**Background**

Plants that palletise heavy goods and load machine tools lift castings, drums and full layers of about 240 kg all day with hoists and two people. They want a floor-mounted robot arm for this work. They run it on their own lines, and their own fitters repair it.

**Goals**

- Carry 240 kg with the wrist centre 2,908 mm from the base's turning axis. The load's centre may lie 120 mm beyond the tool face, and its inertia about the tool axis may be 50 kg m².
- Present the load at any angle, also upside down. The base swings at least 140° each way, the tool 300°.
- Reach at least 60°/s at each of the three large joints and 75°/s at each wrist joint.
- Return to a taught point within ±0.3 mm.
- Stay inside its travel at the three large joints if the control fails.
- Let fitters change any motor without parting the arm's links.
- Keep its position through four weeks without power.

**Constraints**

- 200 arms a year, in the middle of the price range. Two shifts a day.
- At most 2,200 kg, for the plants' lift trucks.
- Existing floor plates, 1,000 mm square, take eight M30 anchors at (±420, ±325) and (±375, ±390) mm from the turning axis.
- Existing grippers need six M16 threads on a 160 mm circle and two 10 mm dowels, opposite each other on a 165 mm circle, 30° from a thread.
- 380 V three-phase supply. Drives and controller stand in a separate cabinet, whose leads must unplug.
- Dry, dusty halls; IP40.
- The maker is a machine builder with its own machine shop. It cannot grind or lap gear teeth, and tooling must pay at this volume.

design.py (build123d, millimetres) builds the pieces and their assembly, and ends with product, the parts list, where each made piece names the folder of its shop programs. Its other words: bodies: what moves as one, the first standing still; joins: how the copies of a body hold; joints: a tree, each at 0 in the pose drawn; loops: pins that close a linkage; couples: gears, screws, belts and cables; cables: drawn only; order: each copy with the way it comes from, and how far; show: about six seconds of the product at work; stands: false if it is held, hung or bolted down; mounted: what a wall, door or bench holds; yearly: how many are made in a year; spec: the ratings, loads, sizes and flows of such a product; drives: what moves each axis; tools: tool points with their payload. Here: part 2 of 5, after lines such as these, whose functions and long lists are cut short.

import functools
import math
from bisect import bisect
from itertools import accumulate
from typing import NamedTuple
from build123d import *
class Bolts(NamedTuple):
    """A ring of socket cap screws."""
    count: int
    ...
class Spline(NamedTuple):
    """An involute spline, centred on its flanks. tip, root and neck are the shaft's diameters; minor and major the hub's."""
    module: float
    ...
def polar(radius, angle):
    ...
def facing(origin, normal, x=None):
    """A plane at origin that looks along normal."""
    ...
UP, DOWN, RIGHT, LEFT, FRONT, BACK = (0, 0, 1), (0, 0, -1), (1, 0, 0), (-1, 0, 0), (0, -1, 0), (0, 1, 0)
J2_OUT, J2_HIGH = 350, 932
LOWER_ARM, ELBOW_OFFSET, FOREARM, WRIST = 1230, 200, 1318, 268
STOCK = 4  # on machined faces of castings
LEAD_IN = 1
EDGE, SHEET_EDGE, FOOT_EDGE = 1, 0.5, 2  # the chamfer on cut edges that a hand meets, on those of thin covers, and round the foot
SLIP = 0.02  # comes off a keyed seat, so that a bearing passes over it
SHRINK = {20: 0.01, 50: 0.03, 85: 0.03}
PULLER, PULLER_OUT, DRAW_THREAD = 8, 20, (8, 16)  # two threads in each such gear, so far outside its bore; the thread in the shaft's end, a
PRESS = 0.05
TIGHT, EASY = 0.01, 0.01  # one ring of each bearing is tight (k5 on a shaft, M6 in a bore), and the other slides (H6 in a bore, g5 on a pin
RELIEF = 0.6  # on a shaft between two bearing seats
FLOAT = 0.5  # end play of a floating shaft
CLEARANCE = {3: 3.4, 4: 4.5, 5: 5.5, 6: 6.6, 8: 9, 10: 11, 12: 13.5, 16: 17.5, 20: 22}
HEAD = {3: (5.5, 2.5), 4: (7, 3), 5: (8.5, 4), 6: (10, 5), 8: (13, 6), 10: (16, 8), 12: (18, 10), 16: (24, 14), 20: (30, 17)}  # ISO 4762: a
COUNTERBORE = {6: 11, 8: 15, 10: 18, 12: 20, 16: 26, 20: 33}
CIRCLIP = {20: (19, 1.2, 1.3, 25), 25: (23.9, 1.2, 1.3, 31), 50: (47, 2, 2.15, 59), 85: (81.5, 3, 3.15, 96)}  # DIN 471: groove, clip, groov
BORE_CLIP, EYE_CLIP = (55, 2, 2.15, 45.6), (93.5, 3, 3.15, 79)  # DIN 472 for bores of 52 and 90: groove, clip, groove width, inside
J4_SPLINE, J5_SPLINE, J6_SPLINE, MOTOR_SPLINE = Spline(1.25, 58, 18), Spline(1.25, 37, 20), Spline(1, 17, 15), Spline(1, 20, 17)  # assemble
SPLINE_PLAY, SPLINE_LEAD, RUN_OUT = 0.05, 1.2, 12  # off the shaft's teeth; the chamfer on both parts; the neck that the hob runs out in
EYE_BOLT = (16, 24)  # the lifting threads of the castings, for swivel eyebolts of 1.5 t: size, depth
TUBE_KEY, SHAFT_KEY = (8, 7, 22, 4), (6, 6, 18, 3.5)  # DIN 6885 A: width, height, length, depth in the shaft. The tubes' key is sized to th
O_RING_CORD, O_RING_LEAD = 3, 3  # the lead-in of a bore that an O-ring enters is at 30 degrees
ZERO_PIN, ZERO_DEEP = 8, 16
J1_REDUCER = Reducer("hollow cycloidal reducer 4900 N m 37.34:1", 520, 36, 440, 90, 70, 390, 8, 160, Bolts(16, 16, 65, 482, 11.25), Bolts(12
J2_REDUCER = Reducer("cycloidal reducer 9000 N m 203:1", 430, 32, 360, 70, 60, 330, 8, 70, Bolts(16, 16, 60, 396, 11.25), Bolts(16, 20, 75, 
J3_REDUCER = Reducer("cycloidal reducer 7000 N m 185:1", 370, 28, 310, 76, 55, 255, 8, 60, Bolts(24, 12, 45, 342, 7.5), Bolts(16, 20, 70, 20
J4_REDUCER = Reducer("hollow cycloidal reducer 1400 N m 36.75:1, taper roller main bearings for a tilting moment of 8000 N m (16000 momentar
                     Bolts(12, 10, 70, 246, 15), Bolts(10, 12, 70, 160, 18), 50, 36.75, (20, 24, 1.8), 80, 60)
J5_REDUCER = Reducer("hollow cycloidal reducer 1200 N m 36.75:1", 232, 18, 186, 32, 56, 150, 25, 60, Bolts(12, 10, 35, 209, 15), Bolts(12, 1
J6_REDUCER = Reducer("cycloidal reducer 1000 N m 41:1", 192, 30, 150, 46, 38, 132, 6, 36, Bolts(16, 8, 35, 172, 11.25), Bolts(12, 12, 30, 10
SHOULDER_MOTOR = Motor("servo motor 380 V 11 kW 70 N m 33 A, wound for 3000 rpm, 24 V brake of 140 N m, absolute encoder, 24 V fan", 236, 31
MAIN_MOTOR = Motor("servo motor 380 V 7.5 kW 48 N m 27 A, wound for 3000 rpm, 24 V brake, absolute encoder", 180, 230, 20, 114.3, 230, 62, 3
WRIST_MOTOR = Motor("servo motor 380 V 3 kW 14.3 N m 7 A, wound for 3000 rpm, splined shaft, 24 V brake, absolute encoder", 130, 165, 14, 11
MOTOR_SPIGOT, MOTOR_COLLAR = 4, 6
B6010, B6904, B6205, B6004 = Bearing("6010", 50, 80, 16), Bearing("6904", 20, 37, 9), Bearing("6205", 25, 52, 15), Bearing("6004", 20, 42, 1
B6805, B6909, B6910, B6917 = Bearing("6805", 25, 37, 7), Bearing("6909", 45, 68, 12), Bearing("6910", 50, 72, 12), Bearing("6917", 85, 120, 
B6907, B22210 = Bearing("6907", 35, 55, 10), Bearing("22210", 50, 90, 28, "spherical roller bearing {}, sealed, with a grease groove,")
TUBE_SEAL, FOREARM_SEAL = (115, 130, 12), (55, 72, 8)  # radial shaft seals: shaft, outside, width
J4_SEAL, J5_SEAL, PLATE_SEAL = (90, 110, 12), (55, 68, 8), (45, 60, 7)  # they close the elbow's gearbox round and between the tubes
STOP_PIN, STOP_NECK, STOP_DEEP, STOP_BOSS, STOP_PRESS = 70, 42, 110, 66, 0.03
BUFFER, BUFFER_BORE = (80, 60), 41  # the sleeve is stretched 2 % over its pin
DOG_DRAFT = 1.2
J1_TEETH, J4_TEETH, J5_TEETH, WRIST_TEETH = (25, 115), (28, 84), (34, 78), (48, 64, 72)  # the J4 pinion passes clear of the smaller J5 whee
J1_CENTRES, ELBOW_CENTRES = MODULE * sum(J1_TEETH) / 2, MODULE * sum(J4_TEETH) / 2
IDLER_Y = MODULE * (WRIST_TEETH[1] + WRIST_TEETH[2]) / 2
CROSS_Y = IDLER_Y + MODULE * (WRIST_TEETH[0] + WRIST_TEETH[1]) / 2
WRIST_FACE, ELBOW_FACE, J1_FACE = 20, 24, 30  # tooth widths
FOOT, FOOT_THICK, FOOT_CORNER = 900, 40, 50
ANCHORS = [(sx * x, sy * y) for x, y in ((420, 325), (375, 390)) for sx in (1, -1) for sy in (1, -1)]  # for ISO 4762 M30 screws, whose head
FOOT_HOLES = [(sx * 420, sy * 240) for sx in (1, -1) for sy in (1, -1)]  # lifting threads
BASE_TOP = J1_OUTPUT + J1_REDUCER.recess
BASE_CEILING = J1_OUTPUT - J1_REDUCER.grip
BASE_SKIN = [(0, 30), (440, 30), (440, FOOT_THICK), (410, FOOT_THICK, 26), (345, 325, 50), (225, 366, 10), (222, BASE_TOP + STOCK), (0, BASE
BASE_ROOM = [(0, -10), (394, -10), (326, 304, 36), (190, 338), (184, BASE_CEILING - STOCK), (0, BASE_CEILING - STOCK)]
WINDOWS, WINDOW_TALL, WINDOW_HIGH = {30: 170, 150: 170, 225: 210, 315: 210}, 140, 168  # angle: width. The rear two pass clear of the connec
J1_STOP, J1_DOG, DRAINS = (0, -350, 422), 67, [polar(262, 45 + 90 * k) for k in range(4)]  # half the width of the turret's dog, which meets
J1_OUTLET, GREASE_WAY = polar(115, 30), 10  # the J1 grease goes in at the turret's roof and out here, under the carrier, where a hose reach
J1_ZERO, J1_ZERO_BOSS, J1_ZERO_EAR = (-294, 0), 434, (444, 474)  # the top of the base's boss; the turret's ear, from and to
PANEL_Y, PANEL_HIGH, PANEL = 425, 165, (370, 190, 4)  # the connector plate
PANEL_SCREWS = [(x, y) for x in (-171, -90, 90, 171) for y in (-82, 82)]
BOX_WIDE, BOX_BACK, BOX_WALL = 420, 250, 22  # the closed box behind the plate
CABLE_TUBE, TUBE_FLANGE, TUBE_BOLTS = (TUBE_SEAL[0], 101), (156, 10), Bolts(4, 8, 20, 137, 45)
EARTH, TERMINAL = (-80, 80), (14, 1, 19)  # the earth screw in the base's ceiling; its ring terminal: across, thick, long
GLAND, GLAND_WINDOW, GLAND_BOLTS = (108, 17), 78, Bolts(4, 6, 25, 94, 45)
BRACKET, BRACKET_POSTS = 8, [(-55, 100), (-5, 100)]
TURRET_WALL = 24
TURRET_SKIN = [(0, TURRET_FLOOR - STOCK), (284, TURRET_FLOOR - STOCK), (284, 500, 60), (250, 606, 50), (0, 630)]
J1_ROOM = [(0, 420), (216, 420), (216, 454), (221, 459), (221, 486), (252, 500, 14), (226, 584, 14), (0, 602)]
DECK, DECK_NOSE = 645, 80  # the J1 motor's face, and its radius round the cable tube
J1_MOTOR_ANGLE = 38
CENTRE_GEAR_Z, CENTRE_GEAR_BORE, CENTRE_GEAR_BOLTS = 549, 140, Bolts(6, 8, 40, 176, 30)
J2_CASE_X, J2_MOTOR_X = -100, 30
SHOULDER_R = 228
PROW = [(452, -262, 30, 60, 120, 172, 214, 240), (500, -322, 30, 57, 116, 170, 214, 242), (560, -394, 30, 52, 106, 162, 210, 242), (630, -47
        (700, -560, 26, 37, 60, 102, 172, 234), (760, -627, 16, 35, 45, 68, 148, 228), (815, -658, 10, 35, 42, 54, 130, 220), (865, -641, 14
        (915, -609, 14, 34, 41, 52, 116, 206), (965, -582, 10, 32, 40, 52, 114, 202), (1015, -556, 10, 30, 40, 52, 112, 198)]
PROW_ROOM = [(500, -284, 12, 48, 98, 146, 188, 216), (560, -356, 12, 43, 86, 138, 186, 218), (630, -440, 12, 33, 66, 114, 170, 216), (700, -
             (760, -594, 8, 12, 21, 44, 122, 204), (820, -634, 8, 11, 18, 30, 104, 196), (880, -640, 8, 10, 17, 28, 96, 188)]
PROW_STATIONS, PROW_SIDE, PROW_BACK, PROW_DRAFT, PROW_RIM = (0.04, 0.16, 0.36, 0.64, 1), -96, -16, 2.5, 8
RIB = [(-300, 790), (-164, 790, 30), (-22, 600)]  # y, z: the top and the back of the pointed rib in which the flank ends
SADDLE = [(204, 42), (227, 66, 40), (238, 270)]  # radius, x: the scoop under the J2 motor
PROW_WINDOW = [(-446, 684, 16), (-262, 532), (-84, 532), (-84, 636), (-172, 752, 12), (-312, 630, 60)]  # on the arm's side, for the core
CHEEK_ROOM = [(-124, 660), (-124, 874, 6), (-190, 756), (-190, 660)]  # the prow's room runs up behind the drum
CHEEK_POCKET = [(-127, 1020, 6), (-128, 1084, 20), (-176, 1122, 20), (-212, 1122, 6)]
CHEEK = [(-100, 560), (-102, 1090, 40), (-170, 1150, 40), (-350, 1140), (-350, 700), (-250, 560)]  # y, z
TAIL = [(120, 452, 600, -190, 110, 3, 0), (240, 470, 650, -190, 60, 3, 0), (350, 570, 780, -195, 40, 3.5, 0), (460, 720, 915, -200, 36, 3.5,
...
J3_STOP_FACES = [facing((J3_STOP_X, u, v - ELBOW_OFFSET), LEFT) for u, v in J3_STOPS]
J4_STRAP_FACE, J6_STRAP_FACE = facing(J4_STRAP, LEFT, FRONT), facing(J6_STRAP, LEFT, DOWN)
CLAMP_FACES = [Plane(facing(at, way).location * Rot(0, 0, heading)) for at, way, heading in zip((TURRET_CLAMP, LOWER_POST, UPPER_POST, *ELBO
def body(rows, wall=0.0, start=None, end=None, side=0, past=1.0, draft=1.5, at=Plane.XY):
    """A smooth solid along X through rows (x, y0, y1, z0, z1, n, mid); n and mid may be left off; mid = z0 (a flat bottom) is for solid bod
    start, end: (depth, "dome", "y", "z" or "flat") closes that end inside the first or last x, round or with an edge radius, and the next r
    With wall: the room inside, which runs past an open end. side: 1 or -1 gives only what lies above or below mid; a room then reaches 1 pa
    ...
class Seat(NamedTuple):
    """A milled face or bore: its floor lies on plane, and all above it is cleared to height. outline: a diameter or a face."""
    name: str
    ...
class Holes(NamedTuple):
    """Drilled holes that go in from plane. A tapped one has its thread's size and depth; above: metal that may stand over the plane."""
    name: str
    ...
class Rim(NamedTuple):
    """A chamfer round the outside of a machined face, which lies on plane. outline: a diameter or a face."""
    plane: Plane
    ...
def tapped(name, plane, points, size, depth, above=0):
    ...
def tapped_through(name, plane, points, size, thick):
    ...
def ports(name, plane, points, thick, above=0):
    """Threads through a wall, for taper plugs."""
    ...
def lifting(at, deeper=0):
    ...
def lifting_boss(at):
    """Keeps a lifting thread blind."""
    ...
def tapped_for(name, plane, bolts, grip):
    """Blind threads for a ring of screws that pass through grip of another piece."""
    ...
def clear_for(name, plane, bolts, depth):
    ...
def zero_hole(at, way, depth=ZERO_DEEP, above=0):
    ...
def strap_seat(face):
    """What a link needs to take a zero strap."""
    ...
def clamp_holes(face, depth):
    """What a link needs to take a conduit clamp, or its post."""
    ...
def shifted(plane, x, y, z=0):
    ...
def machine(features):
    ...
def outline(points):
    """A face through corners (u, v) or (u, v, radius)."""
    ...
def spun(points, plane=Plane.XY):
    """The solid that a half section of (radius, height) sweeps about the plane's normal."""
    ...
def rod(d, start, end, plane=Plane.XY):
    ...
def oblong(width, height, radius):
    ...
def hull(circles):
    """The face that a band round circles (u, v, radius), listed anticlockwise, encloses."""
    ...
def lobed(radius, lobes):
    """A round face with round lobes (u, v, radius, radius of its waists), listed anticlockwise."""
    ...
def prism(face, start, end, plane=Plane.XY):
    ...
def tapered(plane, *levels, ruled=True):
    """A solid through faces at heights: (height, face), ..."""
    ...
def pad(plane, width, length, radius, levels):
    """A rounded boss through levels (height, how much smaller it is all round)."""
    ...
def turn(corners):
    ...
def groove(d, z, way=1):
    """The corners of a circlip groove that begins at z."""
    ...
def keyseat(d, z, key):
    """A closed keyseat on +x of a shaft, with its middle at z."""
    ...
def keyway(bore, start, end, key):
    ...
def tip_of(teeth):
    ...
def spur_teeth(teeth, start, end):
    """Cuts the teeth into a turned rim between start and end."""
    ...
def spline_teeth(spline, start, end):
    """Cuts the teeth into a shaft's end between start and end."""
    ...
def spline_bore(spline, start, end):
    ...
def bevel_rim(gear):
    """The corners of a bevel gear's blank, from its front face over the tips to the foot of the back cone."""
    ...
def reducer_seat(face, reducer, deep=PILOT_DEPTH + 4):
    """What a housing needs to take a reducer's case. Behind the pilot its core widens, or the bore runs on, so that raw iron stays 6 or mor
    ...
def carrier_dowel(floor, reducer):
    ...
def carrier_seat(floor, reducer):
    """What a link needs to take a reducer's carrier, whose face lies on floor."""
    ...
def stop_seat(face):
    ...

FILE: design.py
def stop_boss(face, height, radius=STOP_BOSS):
    """Raises a stop's seat to its dog."""
    return spun([(0, STOCK), (radius - 1, STOCK), (radius - 1 + (height + STOCK) / 40, -height), (0, -height)], face)


def stop_core(face, past=6):
    r = STOP_PIN / 2 - STOCK
    return spun([(0, -STOP_DEEP - past), (r, -STOP_DEEP - past, 4), (r, 20), (0, 20)], face)


def motor_seat(face, motor):
    return [Seat("motor pilot", face.offset(-MOTOR_SPIGOT - 2), motor.pilot, MOTOR_SPIGOT + 2, 0.5), tapped_for("motor screws", face, motor.bolts, motor.flange)]


def pin_lock(centre, way, out=0):
    """The top of the set screw that holds a balancer pin, or a plane further out."""
    return facing((PIN_FACE + PIN_DEEP / 2, *centre), way).offset(PIN_GROOVE[0] / 2 + PIN_LOCK[1] + out)


# Castings. Each has its skin (with machining stock), its cored rooms, and what is machined.

ALONG_Y_PULL_X = Plane((0, 0, 0), BACK, RIGHT)
ALONG_Z_PULL_Y, ALONG_Y_PULL_Z = Plane((0, 0, 0), UP, BACK), Plane((0, 0, 0), BACK, UP)
ACROSS = facing((0, 0, 0), RIGHT)  # u, v, height = y, z, x
LENGTHWISE = facing((0, 0, 0), FRONT)  # u, v, height = x, z, -y


def casting(skin, rooms, features):
    with BuildPart() as part:
        add(skin)
        add(rooms, mode=Mode.SUBTRACT)
        machine(features)
    return part.part


def window_plane(angle):
    return facing((0, 0, WINDOW_HIGH), (*polar(1, angle), 0), (*polar(1, angle + 90), 0))


def panel_box(less):
    """The box behind the connector plate, or the room in it. It is shut on all sides."""
    lean = math.tan(math.radians(3))
    front = lambda z: PANEL_Y - (z - PANEL_HIGH) * lean
    level = lambda z, wide: (z, Pos(0, (front(z) + BOX_BACK) / 2) * oblong(wide - 2 * less, front(z) - BOX_BACK - 2 * less, 12))
    return tapered(Plane.XY, level(26 + less, BOX_WIDE), level(278 - less, BOX_WIDE - 20))


@functools.cache
def base_skin():
    with BuildPart() as skin:
        add(pad(Plane.XY, FOOT, FOOT, FOOT_CORNER, [(-STOCK, 0), (FOOT_THICK - 4, 1.2), (FOOT_THICK, 4)]))
        add(spun(BASE_SKIN))
        add(pad(Plane((0, -318, 0)), 170, 250, 40, [(30, 0), (BASE_TOP - 70, 13), (BASE_TOP - 6, 28)]))  # the stop's pillar
        add([stop_boss(J1_STOP_FACE, STOP_DEEP + 16), spun([(0, J1_ZERO_BOSS), (14, J1_ZERO_BOSS, 3), (24, 320), (0, 320)], shifted(Plane.XY, *J1_ZERO))])
        add(panel_box(0))
        add([tapered(Plane.XY, (30, Pos(side * 384, 0) * oblong(120, 34, 12)), (310, Pos(side * 328, 0) * oblong(44, 24, 10))) for side in (1, -1)])  # ribs to the foot
    return skin.part


@functools.cache
def base_rooms():
    with BuildPart() as room:
        add(spun(BASE_ROOM))
        add([spun([(0, 312), (14, 312), (18, 340), (0, 340)], shifted(Plane.XY, *at)) for at in DRAINS], mode=Mode.SUBTRACT)
        add(rod(CABLE_TUBE[0] - 2 * STOCK, 300, BASE_TOP + 20))
        add(pad(Plane((0, -318, 0)), 124, 200, 22, [(-10, 0), (BASE_TOP - 130, 16), (BASE_TOP - 32, 30)]))
        add([panel_box(0), spun([(0, -STOP_DEEP - 10), (STOP_BOSS + 6, -STOP_DEEP - 10, 6), (STOP_BOSS + 6, 0), (0, 0)], J1_STOP_FACE)], mode=Mode.SUBTRACT)
        add([panel_box(BOX_WALL), rod(GLAND_WINDOW, -BOX_WALL - 10, 10, GLAND_FACE), stop_core(J1_STOP_FACE, 20)])
        add(prism(oblong(PANEL[0] - 56, PANEL[1] - 50, 16), -60, 10, PANEL_FACE))
        add([prism(oblong(wide, WINDOW_TALL, 35), 280, 425, window_plane(angle)) for angle, wide in WINDOWS.items()])
    return [room.part]


def base_features():
    top, under = facing((0, 0, BASE_TOP), UP), facing((0, 0, BASE_CEILING), DOWN)
    return [
        Seat("underside", facing((0, 0, 0), DOWN), oblong(FOOT + 10, FOOT + 10, FOOT_CORNER)), Rim(facing((0, 0, 0), DOWN), oblong(FOOT, FOOT, FOOT_CORNER), FOOT_EDGE),
        Seat("screw seats", under, 2 * BASE_ROOM[-2][0] + 6, 2 * STOCK),
        Seat("top", top, 2 * BASE_SKIN[-3][0] + 2),
        *carrier_seat(top.offset(-J1_REDUCER.recess), J1_REDUCER),
        Seat("tube bore", top.offset(BASE_CEILING - BASE_TOP - 1), CABLE_TUBE[0], J1_REDUCER.grip + 1, LEAD_IN),
        Seat("O-ring lead-in", under.offset(-2 * O_RING_LEAD), CABLE_TUBE[0], 2 * O_RING_LEAD, O_RING_LEAD, 30),
        *(Seat("anchor seat", facing((x, y, FOOT_THICK - 2), UP), 48) for x, y in ANCHORS),
        Holes("anchors", facing((0, 0, FOOT_THICK), UP), ANCHORS, 35, FOOT_THICK + 2),
        tapped_through("holes in the foot", facing((0, 0, FOOT_THICK), UP), FOOT_HOLES, EYE_BOLT[0], FOOT_THICK),
        Holes("drain holes", facing((0, 0, 364), UP), DRAINS, 9, 56),
        tapped_for("tube screws", under, TUBE_BOLTS, TUBE_FLANGE[1]),
        *stop_seat(J1_STOP_FACE),
        ports("grease outlet", facing((*J1_OUTLET, BASE_CEILING), DOWN), [(0, 0)], J1_REDUCER.grip),
        tapped_through("gland screws", GLAND_FACE, GLAND_BOLTS.points, GLAND_BOLTS.size, BOX_WALL),
        tapped("plate screws", PANEL_FACE, PANEL_SCREWS, 6, 14),
        tapped("earth screw", facing((*EARTH, BASE_CEILING), DOWN), [(0, 0)], 8, 14),
        zero_hole((*J1_ZERO, J1_ZERO_BOSS), UP),
    ]


def make_base():
    return casting(base_skin(), base_rooms(), base_features())


def shoulder_drum():
    back = J2_CASE_X - STOCK
    return spun([(0, back), (SHOULDER_R - 3, back), (SHOULDER_R, 0), (SHOULDER_R - 2, 45, 16), (192, 45, 8), (184, 24, 6), (158, 24), (156, J2_MOTOR_X + STOCK), (0, J2_MOTOR_X + STOCK)], shifted(ACROSS, -J2_OUT, J2_HIGH))


def stop_lug(at, radius, root=0.6):
    """The boss of a J3 buffer, run into the drum as far as that share of its distance."""
    return hull([(*at, radius), (root * at[0], root * at[1], radius)])


def deck_outline(less):
    u, v = polar(J1_CENTRES, J1_MOTOR_ANGLE)
    return hull([(0, 0, DECK_NOSE - less), (u, v, MAIN_MOTOR.corner / 2 + 2 - less), (0, 150, DECK_NOSE - less)])


def prow_section(z, stem, edge, *widths, side):
    """A level outline: from the stem round the motor's side to the back, and along the flat side to its rounded edge."""
    long, lean = PROW_BACK - stem, math.radians(PROW_DRAFT)
    flank = [Vector(0, stem, z), *(Vector(x, stem + share * long, z) for x, share in zip(widths, PROW_STATIONS))]
    ways = [Vector(1, math.tan(lean)) * (1.2 * widths[0]), flank[-1] - flank[-2]]
    centre = Vector(side + edge, stem - (side + edge) * math.tan(lean) + edge / math.cos(lean), z)
    arc = [centre + Vector(*polar(edge, angle)) for angle in (180, 225, 270 - PROW_DRAFT)]
    corner = Vector(side, PROW_BACK, z)
    return Wire([Edge.make_spline(flank, ways, parameters=list(range(len(flank))), scale=False), Edge.make_line(flank[-1], corner), Edge.make_line(corner, arc[0]), Edge.make_three_point_arc(*arc), Edge.make_line(arc[2], flank[0])])


def prow(rows, wall):
    """What carries the shoulder ahead of J1, or the room in it."""
    behind = lambda less: outline([*((y - less / 2, z - less, *r) for y, z, *r in RIB), (RIB[-1][0] - less / 2, 400), (60, 400), (60, 1100), (RIB[0][0] - less / 2, 1100)])
    side, far = PROW_SIDE - 10, SADDLE[-1][1]
    with BuildPart() as part:
        add(Solid.make_loft([prow_section(*row, side=PROW_SIDE + wall) for row in rows]))
        add(tapered(ACROSS, (side, behind(wall + 3)), (0, behind(wall)), (far, behind(wall + 8))), mode=Mode.SUBTRACT)
        add(spun([(0, side), (SADDLE[0][0] + wall, side), *((r + wall, *rest) for r, *rest in SADDLE), (0, far)], shifted(ACROSS, -J2_OUT, J2_HIGH)), mode=Mode.SUBTRACT)
        if not wall:
            flank = part.faces().filter_by(lambda f: f.center().X > 0).sort_by(SortBy.AREA)[-1]
            fillet(flank.edges().filter_by(lambda e: e.center().X > PROW_RIM and rows[0][0] + 1 < e.center().Z < rows[-1][0] - 1), PROW_RIM)
    return part.part


@functools.cache
def turret_skin():
    with BuildPart() as skin:
        add(spun(TURRET_SKIN))
        add(prow(PROW, 0))
        cheek = lambda less: outline([(y - less * (y > -300), z - less * (z > 1000), *r) for y, z, *r in CHEEK])
        add(tapered(ACROSS, (-90, cheek(3)), (0, cheek(0)), (20, cheek(3))))
        add(Solid.extrude_taper(ACROSS.offset(-92) * outline(CHEEK_POCKET), (70, 0, 0), 3), mode=Mode.SUBTRACT)
        add(shoulder_drum())
        add(body(TAIL, end=(80, "z"), at=ALONG_Y_PULL_X))
        add(prism(deck_outline(-1), DECK + STOCK, DECK + 100), mode=Mode.SUBTRACT)
        add(tapered(Plane.XY, (560, deck_outline(-6)), (DECK + STOCK, deck_outline(0))))
        add(spun([(0, PIN_FACE - STOCK), (PIN_BOSS, PIN_FACE - STOCK), (PIN_BOSS + 4, -180), (0, -180)], shifted(ACROSS, *PIVOT)))
        add(stop_boss(J2_STOP_FACE, 12, J2_STOP_PAD))
        add(spun([(0, J2_ZERO_X), (12, J2_ZERO_X, 3), (13, -90), (0, -90)], shifted(ACROSS, J2_ZERO[0] - J2_OUT, J2_ZERO[1] + J2_HIGH)))
        add(pad(shifted(ACROSS, 0, sum(J1_ZERO_EAR) / 2), 36, J1_ZERO_EAR[1] - J1_ZERO_EAR[0], 6, [(J1_ZERO[0] - 12, 1), (-266, 0)]))
        add(pad(shifted(ACROSS, 305, 468), 120, 50, 14, [(-J1_DOG, 3), (0, 0), (J1_DOG, 3)]))  # the J1 stop's dog
    return skin.part


def tail_window():
    return hull([(400, 735, 40), (515, 856, 40)])


@functools.cache
def turret_rooms():
    with BuildPart() as grease:
        add(spun(J1_ROOM))
        add(spun([(0, -32), (16, -32), (22, 0), (0, 0)], Plane(TURRET_CLAMP)), mode=Mode.SUBTRACT)  # keeps the clamp's thread blind
        add(rod(TUBE_SEAL[0] + 7, 560, DECK + 20))
        add(spun([(0, -75), (70, -75), (82, -26, 10), (50, -26), (50, 20), (0, 20)], J1_MOTOR_FACE))
    shoulder = spun([(0, -120), (176, -120), (176, -86), (181, -81), (181, -54), (200, -40, 10), (200, -2, 12), (82, -2), (82, 50), (0, 50)], shifted(ACROSS, -J2_OUT, J2_HIGH))
    deck = spun([(0, 400), (274, 400), (274, 502), (248, 606, 30), (0, 628)])
    with BuildPart() as front:
        add([prow(PROW_ROOM, TURRET_WALL), prism(outline(PROW_WINDOW), PROW_SIDE - 34, PROW_SIDE + TURRET_WALL + 12, ACROSS), prism(outline(CHEEK_ROOM), -66, -4, ACROSS)])
        add([deck, rod(2 * STOP_BOSS - 8, 0, -2 * STOP_DEEP, J2_STOP_FACE)], mode=Mode.SUBTRACT)
    with BuildPart() as tail:
        add(body(TAIL, TURRET_WALL, end=(80, "z"), at=ALONG_Y_PULL_X))
        add([prism(tail_window(), -20, 60, ACROSS), rod(PIN - 2 * STOCK, PIN_FACE - 20, -150, shifted(ACROSS, *PIVOT))])
        add(deck, mode=Mode.SUBTRACT)
    return [grease.part, shoulder, max(front.solids(), key=lambda s: s.volume), max(tail.solids(), key=lambda s: s.volume), stop_core(J2_STOP_FACE)]


def turret_features():
    deck, pin = facing((0, 0, DECK), UP), facing((PIN_FACE, *PIVOT), LEFT)
    return [
        Seat("J1 face", J1_FACE_PLANE, 580), Rim(J1_FACE_PLANE, 2 * TURRET_SKIN[1][0] - EDGE, EDGE / 2), *reducer_seat(J1_FACE_PLANE, J1_REDUCER),
        Seat("deck", deck, deck_outline(-1), STOCK + 1), *motor_seat(J1_MOTOR_FACE, MAIN_MOTOR),
        Seat("seal seat", deck.offset(-TUBE_SEAL[2]), TUBE_SEAL[1], TUBE_SEAL[2], LEAD_IN),
        Seat("J2 face", J2_FACE, 2 * SHOULDER_R + 4), *reducer_seat(J2_FACE, J2_REDUCER),
        *stop_seat(J2_STOP_FACE),
        Seat("J2 motor face", J2_MOTOR_FACE, 324), *motor_seat(J2_MOTOR_FACE, SHOULDER_MOTOR),
        Seat("pin face", pin, 2 * PIN_BOSS + 12), Seat("pin bore", pin.offset(-PIN_DEEP - 2), PIN, PIN_DEEP + 2, LEAD_IN), tapped_through("pin lock", pin_lock(PIVOT, UP, 10), [(0, 0)], PIN_LOCK[0], 32),
        Seat("clamp seat", CLAMP_FACES[0], 34), *clamp_holes(CLAMP_FACES[0], 14),
        ports("J2 ports", J2_MOTOR_FACE.offset(-6), J2_PORTS, 26),
        ports("J1 ports", deck.offset(-32), J1_PORTS, 30, above=20),
        tapped("bracket posts", deck, BRACKET_POSTS, POST_SCREW[0], POST_SCREW[1] - POST[1] - BRACKET + 2), *(lifting(at, 6) for at in TURRET_EYES),
        zero_hole((*J1_ZERO, J1_ZERO_EAR[0]), DOWN, J1_ZERO_EAR[1] - J1_ZERO_EAR[0] + 2), zero_hole((J2_ZERO_X, J2_ZERO[0] - J2_OUT, J2_ZERO[1] + J2_HIGH), LEFT),
    ]


def make_turret():
    return casting(turret_skin(), turret_rooms(), turret_features())


def hub_planes(upper):
    """A hub's carrier seat and far face, its reducer and its sizes."""
    z, floor, hub = (LOWER_ARM, J3_OUTPUT, UPPER_HUB) if upper else (0, J2_OUTPUT, LOWER_HUB)
    return facing((floor, 0, z), RIGHT), facing((hub[1], 0, z), LEFT), J3_REDUCER if upper else J2_REDUCER, hub


@functools.cache
def arm_flute():
    return body(FLUTE, start=(60, "dome"), end=(60, "dome"), draft=0, at=ALONG_Z_PULL_Y)


def dog_face(angle, *radii):
    """Points on the face that meets a buffer at this angle about its joint, square to the swing."""
    return [tuple(Vector(*polar(r, angle)) + Vector(*polar(BUFFER[0] / 2, angle + math.copysign(90, angle - 180))))[:2] for r in radii]


def dog(corners, sides, z=0):
    """A stop's dog, through corners (y, z) between two sides in x. It thins away from the parting."""
    (near, far), draft = sides, 300 * math.tan(math.radians(DOG_DRAFT))
    plan = outline([(near, 0), (near - draft, 300), (far + draft, 300), (far, 0), (far + draft, -300), (near - draft, -300)])
    return prism(outline(corners), far, near, shifted(ACROSS, 0, z)).intersect(prism(plan, z - 400, z + 400)).solid()


def nosed_dog(corners):
    """A J2 dog. Its nose reaches over the reducer's case to the foot of the buffer."""
    r = LOWER_HUB[0] + 6
    case = prism(outline([(0, -r), (300, -r - 8), (300, r + 8), (0, r), (-300, r + 8), (-300, -r - 8)]), J2_DOG_X[1] - 1, 0, ACROSS)
    return [dog(corners, J2_DOG_X), dog(corners, (J2_NOSE_X, J2_DOG_X[1])).cut(case)]


@functools.cache
def lower_arm_skin():
    with BuildPart() as skin:
        add(body(ARM, at=ALONG_Z_PULL_Y))
        for upper in (False, True):
            floor, far, reducer, (r, x, _) = hub_planes(upper)
            near, deep = reducer.recess + STOCK, x - floor.origin.X - STOCK
            add(spun([(0, near), (r - 6, near), (r, near - 30, 60), (r, deep + 45, 70), (r - (5 if upper else 26), deep), (0, deep)], floor))
        fillet(skin.edges(Select.NEW).filter_by(lambda e: e.center().Z > LOWER_ARM / 2), 30)
        add(arm_flute(), mode=Mode.SUBTRACT)
        lug = lambda r: hull([(140, CRANK[1] / 2, r + 40), (*CRANK, r)])  # the balancer's crank
        add(prism(lug(PIN_BOSS), PIN_FACE - 20, PIN_FACE + PIN_DEEP + 20, ACROSS).intersect(Solid.extrude(Plane.XY.offset(-200) * outline([(PIN_FACE - 12, 0), (PIN_FACE + PIN_DEEP + 10, 0), (PIN_FACE + PIN_DEEP + 2, 400), (PIN_FACE - 3, 400)]), (0, 0, 400))))
        root, tip = dog_face(J2_STOP_ANGLE - J2_STOPPED, J2_STOP_R - 90, J2_STOP_R + 25)  # the dogs that meet the J2 buffer
        add(nosed_dog([root, (*tip, 5), (0, tip[1] + 4), (24, tip[1] + 2, 10), (40, root[1])]))
        add(nosed_dog([(0, -205), (0, -J2_STOP_R - 25), (J2_HEEL, -J2_STOP_R - 22, 12), (J2_HEEL, -190)]))
        root, tip = dog_face(J3_STOP_ANGLES[0] + J3_STOPPED, J3_STOP_R - 66, J3_STOP_R + 22)  # the dog between the J3 buffers
        wing = [root, (*tip, 5), (tip[0] + 12, tip[1] - 16, 5)]
        add(dog([(0, root[1] + 6), *wing, (0, tip[1] - 22), *((-y, *rest) for y, *rest in wing[::-1])], J3_DOG_X, LOWER_ARM))
    return skin.part


@functools.cache
def lower_arm_rooms():
    with BuildPart() as room:
        add(body(ARM, ARM_WALL, at=ALONG_Z_PULL_Y))
        add(arm_flute().moved(Pos(-ARM_WALL, 0, 0)), mode=Mode.SUBTRACT)
        for upper in (False, True):
            floor, far, reducer, (r, x, opening) = hub_planes(upper)
            seat, deep, boss = -reducer.grip - STOCK, x - floor.origin.X, reducer.out_bolts.circle / 2 + HEAD[reducer.out_bolts.size][0] / 2 + 2
            add(spun([(0, 30), (boss + 12, 30), (boss + 12, seat + 12), (boss, seat), (0, seat)], floor), mode=Mode.SUBTRACT)
            inner, relief = reducer.out_bolts.circle / 2 - 24, -reducer.grip + HUB_RELIEF
            add(spun([(0, 30), (inner, 30), (inner, 0), (inner - 4, -HUB_RELIEF), (40, -HUB_RELIEF), (40, relief), (inner - 4, relief), (inner, seat), (boss, seat), (boss + 8, seat + 8), (r - 26, seat + 8, 12), (r - 26, deep + 48, 12), (opening, deep + 26), (opening, deep - 20), (0, deep - 20)], floor))
        add(lifting_boss(ARM_EYE), mode=Mode.SUBTRACT)
        add(prism(oblong(80, 104, 24), PIN_FACE + 20, PIN_FACE + 54, shifted(ACROSS, LOWER_HUB[0] - 24, round(0.7 * CRANK[1]))))  # the crank's root is hollow
    return [room.part, rod(PIN - 2 * STOCK, PIN_FACE - 20, PIN_FACE + PIN_DEEP + 20, shifted(ACROSS, *CRANK))]


def lower_arm_features():
    features = []
    for upper, bolts in ((False, LOWER_COVER_BOLTS), (True, UPPER_COVER_BOLTS)):
        floor, far, reducer, (r, x, opening) = hub_planes(upper)
        boss = reducer.out_bolts.circle + HEAD[reducer.out_bolts.size][0] + 4
        features += [Seat("hub face", floor.offset(reducer.recess), 2 * r), *carrier_seat(floor, reducer), Seat("cover face", far, 2 * r - (4 if upper else 40), 40),
                     Seat("screw seats", facing(floor.offset(-reducer.grip).origin, LEFT), boss + 8, 2 * STOCK), Holes("fixture holes", floor, Bolts(4, 8, 0, 114, 45).points, 9, reducer.grip),
                     tapped("cover screws", far, bolts.points[upper:], bolts.size, bolts.length - HUB_COVER + 2)]
    pin, post = facing((PIN_FACE, *CRANK), LEFT), CLAMP_FACES[1]
    return features + [Seat("pin face", pin, 2 * PIN_BOSS + 12), Seat("pin bore", pin.offset(-PIN_DEEP - 7), PIN, PIN_DEEP + 7, LEAD_IN), Seat("post seat", post, POST[0] + 4, 30),
                       *clamp_holes(post, ARM_WALL + 6), *clamp_holes(CLAMP_FACES[2], 16), tapped_through("pin lock", pin_lock(CRANK, BACK, 10), [(0, 0)], PIN_LOCK[0], 32), lifting(ARM_EYE),
                       zero_hole((J2_NOSE_X, *J2_ZERO), RIGHT, J2_ZERO_GUIDE + 6), Holes("zero hole", facing((J2_DOG_X[1], *J2_ZERO), LEFT), [(0, 0)], ZERO_PIN + 2, J2_NOSE_X - J2_DOG_X[1] - J2_ZERO_GUIDE),
                       zero_hole((J3_DOG_X[0], J3_ZERO[0], LOWER_ARM + J3_ZERO[1]), RIGHT)]


def make_lower_arm():
    return casting(lower_arm_skin(), lower_arm_rooms(), lower_arm_features())


def from_behind(points):
    return [(x, -z) for x, z in points]


def gearbox_outline(wheel, near, far, rise=0, motors=WRIST_MOTORS, waist=LOBE_WAIST):
    x, z = motors[1]
    return Pos(0, rise) * lobed(wheel, [(SIDE_LOBE, -rise, near, waist), (x, z - rise, far, FAR_WAIST - wheel)])


def elbow_drum():
    back = J3_CASE_X - STOCK
    return spun([(0, back), (ELBOW_R - 2, back), (ELBOW_R, -128), (170, -92, 30), (120, J3_MOTOR_X - 7), (0, J3_MOTOR_X - 7)], shifted(ACROSS, 0, -ELBOW_OFFSET))

@functools.cache
def elbow_skin():
    with BuildPart() as skin:
        add(body(ELBOW, draft=0.5, at=ALONG_Y_PULL_X))
        add(tapered(LENGTHWISE, *((-y, gearbox_outline(*sizes)) for y, *sizes in GEARBOX), ruled=False))
        add(elbow_drum())
        add(pad(J3_MOTOR_FACE, MAIN_MOTOR.side + 4, MAIN_MOTOR.side + 4, 30, [(-30, 0), (STOCK, 1)]))
        j3 = shifted(ACROSS, 0, -ELBOW_OFFSET)
        for at, face in zip(J3_STOPS, J3_STOP_FACES):
            add([tapered(j3, (J3_CASE_X, stop_lug(at, STOP_BOSS + 1)), (J3_LUG_END, stop_lug(at, STOP_BOSS + 4))), stop_boss(face, J3_CASE_X - J3_STOP_X + 1)])
        add([tapered(j3, (J3_CASE_X, stop_lug(J3_ZERO, 18)), (J3_ZERO_EAR[1], stop_lug(J3_ZERO, 19))), spun([(0, J3_ZERO_EAR[0]), (14, J3_ZERO_EAR[0], 3), (17, J3_CASE_X + 1), (0, J3_CASE_X + 1)], shifted(j3, *J3_ZERO))])
        add(pad(J4_STRAP_FACE, 50, 26, 8, [(-14, 0), (STOCK, 1)]))
        x, y, z = ELBOW_CLAMPS[1]  # where the side falls away, the clamp stands on a boss
        add(spun([(0, x - 50), (21, x - 50), (16, x + STOCK), (0, x + STOCK)], shifted(ACROSS, y, z)))
    return skin.part


@functools.cache
def elbow_rooms():
    with BuildPart() as room:
        add(body(ELBOW, ELBOW_WALL, draft=0.5, at=ALONG_Y_PULL_X))
        add([rod(400, -J4_CASE_Y + 30, -J4_CASE_Y - 34, LENGTHWISE), rod(400, -BULKHEAD_Y + 22, -300, LENGTHWISE), rod(2 * ELBOW_R - 36, -200, -62, shifted(ACROSS, 0, -ELBOW_OFFSET))], mode=Mode.SUBTRACT)
        add([spun([(0, -150), (STOP_BOSS + 2, -150), (STOP_BOSS, J3_LUG_END - 2, 14), (0, J3_LUG_END - 2)], shifted(ACROSS, u, v - ELBOW_OFFSET)) for u, v in J3_STOPS], mode=Mode.SUBTRACT)
        add([lifting_boss(at) for at in ELBOW_EYES], mode=Mode.SUBTRACT)
        add(rod(J4_REDUCER.pilot - 2 * STOCK, -J4_CASE_Y + 20, -J4_CASE_Y - 50, LENGTHWISE))
        add(rod(J4_SEAL[1] - 2 * STOCK, -BULKHEAD_Y + 40, -BULKHEAD_Y - 30, LENGTHWISE))
        pinion_axis = shifted(LENGTHWISE, *WRIST_MOTORS[0])
        bosses = [spun([(0, 16 - BULKHEAD_Y), (r + 6, 16 - BULKHEAD_Y), (r, -J4_WHEEL_Y - STOCK), (0, -J4_WHEEL_Y - STOCK)], axis) for r, axis in ((72, LENGTHWISE), (37, pinion_axis))]
        add(tapered(LENGTHWISE, *((-y, gearbox_outline(*sizes, waist=LOBE_WAIST + ELBOW_WALL)) for y, *sizes in GEARBOX_ROOM)).cut(*bosses))
        add([rod(B6917.outside - 12, -BULKHEAD_Y - STOCK, -BULKHEAD_Y - 30, LENGTHWISE), rod(B6907.outside - 2 * STOCK, -BULKHEAD_Y, -BULKHEAD_Y - 30, pinion_axis)])
    bore = J3_REDUCER.pilot / 2 - STOCK
    grease = spun([(0, -200), (bore, -200), (bore, -166), (bore + 5, -161), (bore + 5, -86, 28), (50, -86), (50, -40), (0, -40)], shifted(ACROSS, 0, -ELBOW_OFFSET))
    return [room.part, grease, *(stop_core(face) for face in J3_STOP_FACES)]


def elbow_features():
    bulkhead = facing((0, J4_WHEEL_Y, 0), BACK)
    return [
        Seat("J4 face", J4_FACE, 290), Rim(J4_FACE, 2 * ELBOW[0][2], 2 * EDGE), *reducer_seat(J4_FACE, J4_REDUCER, J4_REDUCER.back + 6),
        Seat("gearbox face", GEARBOX_FACE, hull([(-140, 0, 150), (140, 0, 150)])), Rim(GEARBOX_FACE, motor_plate_outline()),
        Seat("bulkhead", bulkhead, 152), Seat("bearing seat", bulkhead.offset(-B6917.width), B6917.outside + EASY, B6917.width, LEAD_IN),
        Seat("seal seat", bulkhead.offset(-B6917.width - J4_SEAL[2]), J4_SEAL[1], J4_SEAL[2], 0.5),
        Seat("pinion boss", shifted(bulkhead, *WRIST_MOTORS[0]), 80), Seat("pinion seat", shifted(bulkhead, *WRIST_MOTORS[0], -B6907.width - FLOAT), B6907.outside + EASY, B6907.width + FLOAT, LEAD_IN),
        tapped("plate screws", GEARBOX_FACE, from_behind(PLATE_SCREWS), 8, 18), Holes("dowels", GEARBOX_FACE, from_behind(PLATE_DOWELS), DOWEL[0], 14, reamed=True),
        Seat("J3 face", J3_FACE, 2 * ELBOW_R + 2), *reducer_seat(J3_FACE, J3_REDUCER),
        *(f for stop in J3_STOP_FACES for f in stop_seat(stop)), *(lifting(at) for at in ELBOW_EYES),
        Seat("J3 motor face", J3_MOTOR_FACE, oblong(MAIN_MOTOR.side + 6, MAIN_MOTOR.side + 6, 30), 2 * STOCK), Rim(J3_MOTOR_FACE, oblong(MAIN_MOTOR.side + 2, MAIN_MOTOR.side + 2, 29)), *motor_seat(J3_MOTOR_FACE, MAIN_MOTOR),
        *(f for face in CLAMP_FACES[3:] for f in (Seat("clamp seat", face, 36, 25), *clamp_holes(face, 17))),
        ports("fixture holes", facing((0, BULKHEAD_Y, 0), BACK), from_behind(BULKHEAD_HOLES), 22), ports("J3 ports", J3_MOTOR_FACE.offset(-7), J3_PORTS, 24),
        ports("gearbox ports", facing((0, GEARBOX_FRONT, 0), FRONT), ELBOW_PORTS, BULKHEAD_Y - GEARBOX_FRONT),
        zero_hole((J3_ZERO_EAR[0], J3_ZERO[0], J3_ZERO[1] - ELBOW_OFFSET), LEFT, J3_ZERO_EAR[1] - J3_ZERO_EAR[0] + 2), *strap_seat(J4_STRAP_FACE),
    ]


def make_elbow_housing():
    return casting(elbow_skin(), elbow_rooms(), elbow_features())


def forearm_skin():
    """Along z from the J4 carrier."""
    r, flange = FOREARM_FLANGE[0] / 2, FOREARM_LONG - FOREARM_FLANGE[1]
    waist = Edge.make_spline([Vector(*p) for p in FOREARM_SKIN])
    rest = [FOREARM_SKIN[-1], (FOREARM_SKIN[-1][0], flange - 4.5), (r + 3, flange - 3), (r + 3, FOREARM_LONG + 3), (0, FOREARM_LONG + 3), (0, -J4_REDUCER.recess - 3), (r + 3, -J4_REDUCER.recess - 3), (r + 3, 24), FOREARM_SKIN[0]]
    return Solid.revolve(Plane.XZ * Face(Wire([waist, *(Edge.make_line(a, b) for a, b in zip(rest, rest[1:]))])), 360, Axis.Z)


def forearm_rooms():
    return [spun([(0, -20), (FOREARM_SEAL[0] / 2 + 4, -20), (FOREARM_SEAL[0] / 2 + 4, 34), (86, 34, 10), (78, 125), (68, 215), (63, 340), (63, FOREARM_LONG + 20), (0, FOREARM_LONG + 20)])]


def forearm_features():
    rear, front = facing((0, 0, 0), DOWN), facing((0, 0, FOREARM_LONG), UP)
    return [
        Seat("rear face", rear.offset(J4_REDUCER.recess), 240), Seat("carrier pilot", rear, J4_REDUCER.carrier, J4_REDUCER.recess, LEAD_IN),
        Seat("seal seat", rear.offset(-FOREARM_SEAL[2]), FOREARM_SEAL[1], FOREARM_SEAL[2], 0.5), tapped_for("carrier screws", rear, J4_REDUCER.out_bolts, J4_REDUCER.grip),
        Seat("front face", front, 240), Seat("wrist pilot", front.offset(-22), CARTRIDGE_FLANGE[0], 22, LEAD_IN), clear_for("wrist screws", front, FOREARM_BOLTS, FOREARM_FLANGE[1] + 1),
        carrier_dowel(rear, J4_REDUCER), Holes("guide holes", front, GUIDES, GUIDE[0], FOREARM_FLANGE[1] + 2, reamed=True), zero_hole((-FOREARM_FLANGE[0] / 2, 0, J4_ZERO), LEFT),
    ]


def make_forearm():
    r, flange, rear = FOREARM_FLANGE[0] / 2, FOREARM_LONG - FOREARM_FLANGE[1], -J4_REDUCER.recess
    with BuildPart() as part:
        add(casting(forearm_skin(), forearm_rooms(), forearm_features()))
        add(spun([(r - EDGE, rear), (r + 9, rear), (r + 9, FOREARM_LONG), (r - EDGE, FOREARM_LONG), (r, FOREARM_LONG - EDGE), (r, rear + EDGE)]), mode=Mode.SUBTRACT)  # both rims are turned and chamfered
        add(spun([(FOREARM_SKIN[-1][0] + 2, flange - 6), (r + 9, flange - 6), (r + 1, flange + EDGE + 1), (r - EDGE, flange), (FOREARM_SKIN[-1][0] + 2, flange)]), mode=Mode.SUBTRACT)  # the screws' seat
    return part.part


def oval(radii, less=0):
    return hull([(0, 0, radii[0] - less), (CROSS_Y, 0, radii[1] - less)])


def cover_screws():
    big, small = OVAL[0] - 13, OVAL[1] - 11
    half = [*(polar(big, a) for a in (160, 120, 80)), *((y, big + (small - big) * y / CROSS_Y + 0.4) for y in (120, 220)), *((CROSS_Y + polar(small, a)[0], polar(small, a)[1]) for a in (80, 28))]
    return half + [(y, -z) for y, z in half]


@functools.cache
def wrist_body_skin():
    with BuildPart() as skin:
        add(prism(oval(OVAL), BARREL_X, COVER_X + STOCK, ACROSS).intersect(prism(outline([(BARREL_X + 8, -140), (300, -140), (300, 140), (BARREL_X + 8, 140), (BARREL_X + 4, 0)]), -500, 200, LENGTHWISE)))
        add(rod(2 * OVAL[0] + 2, BARREL_X - STOCK, 150, ACROSS))
        front = [facing((0, WRIST_BODY[0][0] + 1, 0), (0, 1, lean), RIGHT) for lean in (-0.03, 0.03)]
        add(body(WRIST_BODY, start=(36, "flat"), at=ALONG_Y_PULL_Z).split(front[0]).split(front[1]))
        add(spun([(0, -WRIST_BACK - STOCK), (FOREARM_FLANGE[0] / 2, -WRIST_BACK - STOCK), (FOREARM_FLANGE[0] / 2, -WRIST_BACK + 36, 8), (80, -WRIST_BACK + 56), (0, -WRIST_BACK + 56)], LENGTHWISE))
        add(pad(Plane(LID_AT), LID[0], LID[1], 16, [(-LID_AT[2], -3), (STOCK, 0)]).intersect(Solid.make_box(400, 400, 200, Plane((-200, 200, 0)))))
    return skin.part


@functools.cache
def wrist_body_rooms():
    with BuildPart() as room:
        add(prism(oval(OVAL_ROOM), CARTRIDGE_FACE - 6, COVER_X + 20, ACROSS))
        add([rod(d, 120, CARTRIDGE_FACE + STOCK, shifted(ACROSS, y, 0)) for d, y in ((CARTRIDGE_FLANGE[0] + 2, CROSS_Y), (56, IDLER_Y))], mode=Mode.SUBTRACT)
        add(rod(J5_REDUCER.outside, 120, 160, ACROSS), mode=Mode.SUBTRACT)  # keeps the case screws' threads blind
        add(spun([(0, 80), (J5_REDUCER.outside / 2 - 3, 80), (J5_REDUCER.outside / 2 - 3, J5_CASE_X - STOCK), (J5_REDUCER.pilot / 2 - STOCK, J5_CASE_X - STOCK), (J5_REDUCER.pilot / 2 - STOCK, 170), (0, 170)], ACROSS))
        add(body(WRIST_BODY, 20, start=(36, "flat"), at=ALONG_Y_PULL_Z).intersect(Solid.make_box(310, 420, 300, Plane((-200, 0, -150)))))
        add([rod(CARTRIDGE_D + 10, 0, 112, shifted(ACROSS, CROSS_Y, 0)), rod(CARTRIDGE_D - 2 * STOCK, 90, 170, shifted(ACROSS, CROSS_Y, 0))])
        add(rod(CARTRIDGE_D - 2 * STOCK, -400, -WRIST_BACK - 20, LENGTHWISE))
        add(pad(Plane(LID_AT), LID[0] - 54, LID[1] - 40, 20, [(-70, 0), (20, 2)]))
    return [room.part]


def wrist_body_features():
    cross, back, idler = facing((CARTRIDGE_FACE, CROSS_Y, 0), RIGHT), facing((0, WRIST_BACK, 0), BACK), facing((CARTRIDGE_FACE, IDLER_Y, 0), RIGHT)
    barrel = facing((BARREL_X, 0, 0), LEFT)
    cartridge = lambda face: [Seat("cartridge bore", face.offset(-44), CARTRIDGE_D, 44, LEAD_IN), tapped_for("cartridge screws", face, CARTRIDGE_BOLTS, CARTRIDGE_FLANGE[1])]
    return [
        Seat("cover face", COVER_FACE, oval(OVAL, -4)), Rim(COVER_FACE, oval(OVAL)), tapped("cover screws", COVER_FACE, cover_screws(), 6, 14),
        Seat("cartridge face", cross, CARTRIDGE_FLANGE[0] + 6), *cartridge(cross),
        Seat("idler face", idler, 60), Seat("idler bore", idler.offset(-IDLER_PIN_DEEP - 1), B6205.bore, IDLER_PIN_DEEP + 1, 0.5),
        Seat("barrel face", barrel, 2 * OVAL[0] + 8), Rim(barrel, 2 * OVAL[0] + 2), Seat("J5 face", J5_FACE, J5_REDUCER.outside + 2, J5_CASE_X - BARREL_X, LEAD_IN),
        *reducer_seat(J5_FACE, J5_REDUCER, J5_REDUCER.back + 4),
        Seat("back face", back, FOREARM_FLANGE[0] + 6), Rim(back, FOREARM_FLANGE[0]), *cartridge(back), tapped_for("forearm screws", back, FOREARM_BOLTS, FOREARM_FLANGE[1]),
        Holes("guide dowels", back, GUIDES, GUIDE[0], GUIDE_DEEP + 2, reamed=True), lifting(WRIST_EYE),
        ports("J5 ports", facing((CARTRIDGE_FACE - 6, 0, 0), RIGHT), J5_PORTS, 40), ports("bevel drain", facing(BEVEL_DRAIN, DOWN), [(0, 0)], 22, above=3),
        Seat("lid face", Plane(LID_AT), oblong(LID[0] + 6, LID[1] + 6, 16)), tapped("lid screws", Plane(LID_AT), LID_SCREWS, 6, 14),
        zero_hole((BARREL_X + 6, J5_ZERO[1], -J5_ZERO[0]), LEFT),
    ]


def make_wrist_body():
    return casting(wrist_body_skin(), wrist_body_rooms(), wrist_body_features())


@functools.cache
def tilting_housing_skin():
    collar = J5_OUTPUT + J5_REDUCER.recess + STOCK
    with BuildPart() as skin:
        add(spun([(0, J6_CASE_Z - STOCK), (NECK_R - 1, J6_CASE_Z - STOCK), (NECK_R - 3, -124, 5), (NECK_R, -119), (NECK_R, -75, 60), (76, -20), (0, -20)], facing((0, 0, 0), UP, LEFT)))
        add(pad(facing((J6_STRAP[0] - STOCK + 12, 0, J6_STRAP[2]), BACK), 24, 46, 4, [(-14, 0.5), (0, 0), (14, 0.5)]))
        add(spun([(0, END_FACE - STOCK), (99, END_FACE - STOCK), (106, -20, 200), (110, 62, 5), (119, 68, 3), (119, collar), (0, collar)], ACROSS))
        add(pad(facing((sum(J5_ZERO_EAR) / 2, 0, J5_ZERO[1]), BACK), J5_ZERO_EAR[1] - J5_ZERO_EAR[0] + 2, 28, 8, [(20, 0), (J5_ZERO[0] + 13, 2)]))
    return skin.part


@functools.cache
def tilting_housing_rooms():
    seat, collar = J5_OUTPUT - J5_REDUCER.grip - 3, J5_REDUCER.carrier / 2 - STOCK
    with BuildPart() as room:
        add(spun([(0, -100), (77, -100), (77, -62), (86, -30, 30), (88, seat, 12), (0, seat)], ACROSS))
        add(spun([(0, -40), (62, -40), (62, J6_FLOOR + 26, 8), (0, J6_FLOOR + 26)]).intersect(Solid.make_box(200, 200, 200, Plane((seat - 200, -100, -200)))))
        add(spun([(0, 30), (21, 30), (21, J5_OUTPUT + STOCK), (collar, J5_OUTPUT + STOCK), (collar, 120), (0, 120)], ACROSS))
        add(spun([(0, -90), (J6_CARTRIDGE[0] / 2 - STOCK, -90), (J6_CARTRIDGE[0] / 2 - STOCK, J6_FLOOR - STOCK), (52, J6_FLOOR - STOCK), (56, J6_FLOOR), (76, J6_FLOOR), (76, J6_CASE_Z + 19), (71, J6_CASE_Z + 14), (71, -220), (0, -220)]))
    return [room.part]


def tilting_housing_features():
    carrier, end, floor = facing((J5_OUTPUT, 0, 0), RIGHT), facing((END_FACE, 0, 0), LEFT), facing((0, 0, J6_FLOOR), DOWN)
    seats = facing((J5_OUTPUT - J5_REDUCER.grip, 0, 0), LEFT)
    return [
        Seat("collar face", carrier.offset(J5_REDUCER.recess), 244), *carrier_seat(carrier, J5_REDUCER),
        Seat("bearing seat", carrier.offset(-B6205.width), B6205.outside + EASY, B6205.width, 0.5),
        Seat("end face", end, 206, 20), tapped_for("cover screws", end, END_BOLTS, END_COVER[1]), Seat("cover pilot", end.offset(-END_SPIGOT[1] - 0.5), END_SPIGOT[0], END_SPIGOT[1] + 0.5, O_RING_LEAD, 30),
        *(Seat("screw seat", shifted(seats, x, y), 22, 6) for x, y in J5_REDUCER.out_bolts.points),
        Seat("J6 face", J6_FACE, 200), *reducer_seat(J6_FACE, J6_REDUCER),
        Seat("cartridge face", floor, J6_CARTRIDGE[1] + 6, 2 * STOCK), Seat("cartridge bore", floor.offset(-28), J6_CARTRIDGE[0], 28, LEAD_IN), tapped_for("cartridge screws", floor, J6_CARTRIDGE_BOLTS, J6_CARTRIDGE[2]),
        tapped_through("vent", facing(VENT_TOP, UP), [(0, 0)], 10, 22), *(ports("J6 port", port.offset(3), [(0, 0)], 20) for port in J6_PORTS),
        *(Seat("flute", shifted(J6_FACE, *polar(NECK_FLUTE[1], 360 * k / J6_REDUCER.case_bolts.count), -NECK_FLUTE[2]), NECK_FLUTE[0], NECK_FLUTE[2] + 1) for k in range(J6_REDUCER.case_bolts.count)),
        zero_hole((J5_ZERO_EAR[0], *J5_ZERO), LEFT, J5_ZERO_EAR[1] - J5_ZERO_EAR[0] + 2, 1), *strap_seat(J6_STRAP_FACE),
    ]


def make_tilting_housing():
    return casting(tilting_housing_skin(), tilting_housing_rooms(), tilting_housing_features())


def oval_cover_skin():
    """On z = 0, with x back along the forearm."""
    with BuildPart() as skin:
        extrude(Plane.XY.offset(-COVER_STOCK) * oval(OVAL, 2), COVER + COVER_STOCK, taper=2)
        fillet(skin.edges().group_by(Axis.Z)[-1], 5)
    return skin.part


def oval_cover_rooms():
    return [tapered(Plane.XY, (-4, oval(OVAL_ROOM)), (COVER - COVER_WALL - 3, oval(OVAL_ROOM, 1)), (COVER - COVER_WALL, oval(OVAL_ROOM, 4)))]


def oval_cover_features():
    return [Seat("sealing face", facing((0, 0, 0), DOWN), oval(OVAL, -4)), *(Seat("screw seat", Plane((x, y, COVER - 7)), COUNTERBORE[6], 8) for x, y in cover_screws()),
            Holes("screws", facing((0, 0, 0), DOWN), from_behind(cover_screws()), CLEARANCE[6], COVER - 6), ports("grease ports", Plane((0, 0, COVER)), COVER_PLUGS, COVER_WALL)]


def make_oval_cover():
    return casting(oval_cover_skin(), oval_cover_rooms(), oval_cover_features())



def ring_section(outside, bore, length, edge=0.5):
    return [(bore, 0, edge), (outside, 0, edge), (outside, length, edge), (bore, length, edge)]


def gear_section(teeth, bore, width, hub=0, hub_length=0):
    """A gear's blank with its hub first."""
    start = [(bore, 0, 0.5), (hub, 0, 0.5), (hub, hub_length), (tip_of(teeth), hub_length, 0.5)] if hub else [(bore, 0, 0.5), (tip_of(teeth), 0, 0.5)]
    return [*start, (tip_of(teeth), hub_length + width, 0.5), (bore, hub_length + width, 0.5)]


class Spur(NamedTuple):
    teeth: int
    bore: float
    width: float
    key: tuple  # or a spline
    hub: int = 0
    hub_length: float = 0

    @property
    def section(self):
        return gear_section(self.teeth, self.bore, self.width, self.hub, self.hub_length)

    @property
    def length(self):
        return self.hub_length + self.width

    @property
    def holes(self):
        """The puller threads of a gear that is shrunk on. They are plugged while it is carburised, and stay soft."""
        points = [(0, side * (round(self.bore) / 2 + PULLER_OUT)) for side in (1, -1)]
        return [tapped_through("puller threads", Plane.XY.offset(self.length), points, PULLER, self.width)] * (self.key in (TUBE_KEY, SHAFT_KEY))


def keyed_gear(gear):
    with BuildPart() as part:
        turn(gear.section)
        machine(gear.holes)
        spur_teeth(gear.teeth, gear.hub_length - 0.1, gear.length + 1)
        if isinstance(gear.key, Spline):
            spline_bore(gear.key, -1, gear.length + 1)
        else:
            keyway(gear.bore, -1, gear.length + 1, gear.key)
    return part.part


def shrunk(d):
    """The bore of a hub that is shrunk onto a keyed seat."""
    return d - SLIP - SHRINK[d]


MOTORS_Y = GEARBOX_Y + PLATE_THICK
TAIL_HUB = J5_GEARS - TUBE_CLIP - CIRCLIP[50][2]
J1_PINION = Spur(J1_TEETH[0], MAIN_MOTOR.shaft, J1_FACE + 2, MAIN_MOTOR.key, 52, DECK - MOTOR_COLLAR - CENTRE_GEAR_Z - J1_FACE - 1)
J4_PINION, J5_PINION = (Spur(teeth[0], MOTOR_SPLINE.minor, ELBOW_FACE + 2, MOTOR_SPLINE, 44, MOTORS_Y - MOTOR_COLLAR - y - WHEEL_HUB - ELBOW_FACE - 1) for teeth, y in ((J4_TEETH, J4_WHEEL_Y), (J5_TEETH, J5_WHEEL_Y)))
J4_WHEEL, J5_WHEEL = Spur(J4_TEETH[1], shrunk(B6917.bore), ELBOW_FACE, TUBE_KEY, 102, WHEEL_HUB), Spur(J5_TEETH[1], shrunk(B6910.bore), ELBOW_FACE, TUBE_KEY, 64, WHEEL_HUB)
J5_CROSS_GEAR, J5_WRIST_GEAR = (Spur(WRIST_TEETH[k], shrunk(B6010.bore), WRIST_FACE, TUBE_KEY, 66, TAIL_HUB) for k in (0, 2))
J6_CROSS_GEAR, J6_WRIST_GEAR = (Spur(WRIST_TEETH[k], shrunk(B6904.bore), WRIST_FACE, SHAFT_KEY) for k in (0, 2))
# The long J4 pinion runs in a bearing of its own beyond its teeth, and floats on the motor's spline
J4_JOURNAL, J4_SOCKET = MOTORS_Y - MOTOR_COLLAR - J4_WHEEL_Y, WRIST_MOTOR.reach - MOTOR_COLLAR + 2
J4_PINION_SECTION = [(MOTOR_SPLINE.minor, 0, SPLINE_LEAD), *J4_PINION.section[1:-1], (41, J4_PINION.length), (41, J4_JOURNAL), (B6907.bore + TIGHT, J4_JOURNAL), (B6907.bore + TIGHT, J4_JOURNAL + B6907.width, 1),
                     (24, J4_JOURNAL + B6907.width), (24, J4_SOCKET), (MOTOR_SPLINE.minor, J4_SOCKET)]
TUBE_KEY_Z, SHAFT_KEY_Z = J5_GEARS + WRIST_FACE - J5_CROSS_GEAR.length / 2, J6_GEARS + WRIST_FACE / 2
IDLER_LIP = (WRIST_FACE - B6205.width) / 2


def make_j1_pinion():
    return keyed_gear(J1_PINION)


def make_j4_pinion():
    with BuildPart() as part:
        turn(J4_PINION_SECTION)
        spur_teeth(J4_PINION.teeth, J4_PINION.hub_length - 0.1, J4_PINION.length + 1)
        spline_bore(MOTOR_SPLINE, -1, J4_SOCKET + 1)
    return part.part


def make_j5_pinion():
    return keyed_gear(J5_PINION)


def make_j4_wheel():
    return keyed_gear(J4_WHEEL)


def make_j5_wheel():
    return keyed_gear(J5_WHEEL)


def make_j5_cross_gear():
    return keyed_gear(J5_CROSS_GEAR)


def make_j5_wrist_gear():
    return keyed_gear(J5_WRIST_GEAR)


def make_j6_cross_gear():
    return keyed_gear(J6_CROSS_GEAR)


def make_j6_wrist_gear():
    return keyed_gear(J6_WRIST_GEAR)


CENTRE_GEAR_SECTION = gear_section(J1_TEETH[1], CENTRE_GEAR_BORE, J1_FACE)
CENTRE_GEAR_HOLES = [clear_for("screws", Plane.XY.offset(J1_FACE), CENTRE_GEAR_BOLTS, J1_FACE + 1)]


def make_centre_gear():
    with BuildPart() as part:
        turn(CENTRE_GEAR_SECTION)
        machine(CENTRE_GEAR_HOLES)
        spur_teeth(J1_TEETH[1], -1, J1_FACE + 1)
    return part.part


IDLER_BORE, IDLER_GROOVE, IDLER_HUB = B6205.outside - TIGHT, IDLER_LIP + B6205.width, (66, WRIST_FACE + 4.5)
IDLER_SECTION = [(46, 0, 0.5), *gear_section(WRIST_TEETH[1], IDLER_BORE, WRIST_FACE)[1:3], (IDLER_HUB[0], WRIST_FACE), (*IDLER_HUB, 0.5), (IDLER_BORE, IDLER_HUB[1], 0.5),
                 (IDLER_BORE, IDLER_GROOVE + BORE_CLIP[2]), (BORE_CLIP[0], IDLER_GROOVE + BORE_CLIP[2]), (BORE_CLIP[0], IDLER_GROOVE), (IDLER_BORE, IDLER_GROOVE), (IDLER_BORE, IDLER_LIP), (46, IDLER_LIP)]


def make_idler_gear():
    with BuildPart() as part:
        turn(IDLER_SECTION)
        spur_teeth(WRIST_TEETH[1], -1, WRIST_FACE + 1)
    return part.part


IDLER_CLIP = J6_GEARS + IDLER_LIP + B6205.width
IDLER_PIN_SECTION = [(0, CARTRIDGE_FACE - IDLER_PIN_DEEP), (B6205.bore + PRESS, CARTRIDGE_FACE - IDLER_PIN_DEEP, 1), (B6205.bore + PRESS, CARTRIDGE_FACE), (32, CARTRIDGE_FACE), (32, J5_GEARS + IDLER_LIP),
                     (B6205.bore - EASY, J5_GEARS + IDLER_LIP), (B6205.bore - EASY, IDLER_CLIP), *groove(B6205.bore, IDLER_CLIP)[1:3],
                     (B6205.bore - EASY, IDLER_CLIP + CIRCLIP[B6205.bore][2]), (B6205.bore - EASY, IDLER_CLIP + 5, 1), (0, IDLER_CLIP + 5)]
IDLER_SPACER_SECTION = ring_section(32, B6205.bore + 0.2, J6_GEARS - J5_GEARS - B6205.width, 0.3)


def turned(section, holes=(), keyseats=(), splines=()):
    """splines: (spline, where its teeth begin)."""
    with BuildPart() as part:
        turn(section)
        if holes:
            machine(holes)
        for d, z, key in keyseats:
            keyseat(d, z, key)
        for spline, z in splines:
            spline_teeth(spline, z - 0.2, z + spline.length + 0.2)
    return part.part


def make_idler_pin():
    return turned(IDLER_PIN_SECTION)


def make_idler_spacer():
    return turned(IDLER_SPACER_SECTION)


def journals(bearing, start, end, land=0, shim=0):
    """The seats of two bearings from start to end, with room for a shim outside each, and the circlip's groove. A seal runs on the land behind the first."""
    d, a, b = bearing.bore + TIGHT, start + bearing.width + 1 + land, end - bearing.width - 1
    return [(d, start - shim), (d, a), (bearing.bore - RELIEF, a), (bearing.bore - RELIEF, b), (d, b), (d, end + shim), *groove(bearing.bore, end + shim)[1:3]]


def shaft_tail():
    """The end of a solid bevel shaft: a keyed seat between two circlips."""
    d = B6904.bore
    return [(d - SLIP, J6_GEARS), (d - SLIP, J6_GEARS + WRIST_FACE), *groove(d, J6_GEARS + WRIST_FACE)[1:3], (d - SLIP, J6_GEARS + WRIST_FACE + CIRCLIP[d][2]), (d - SLIP, SHAFT_END, 1), (0, SHAFT_END)]


def bevel_head(gear, shoulder, z):
    rim = bevel_rim(gear)
    return [(0, gear.front), *rim, (shoulder, rim[-1][1]), (shoulder, z)]
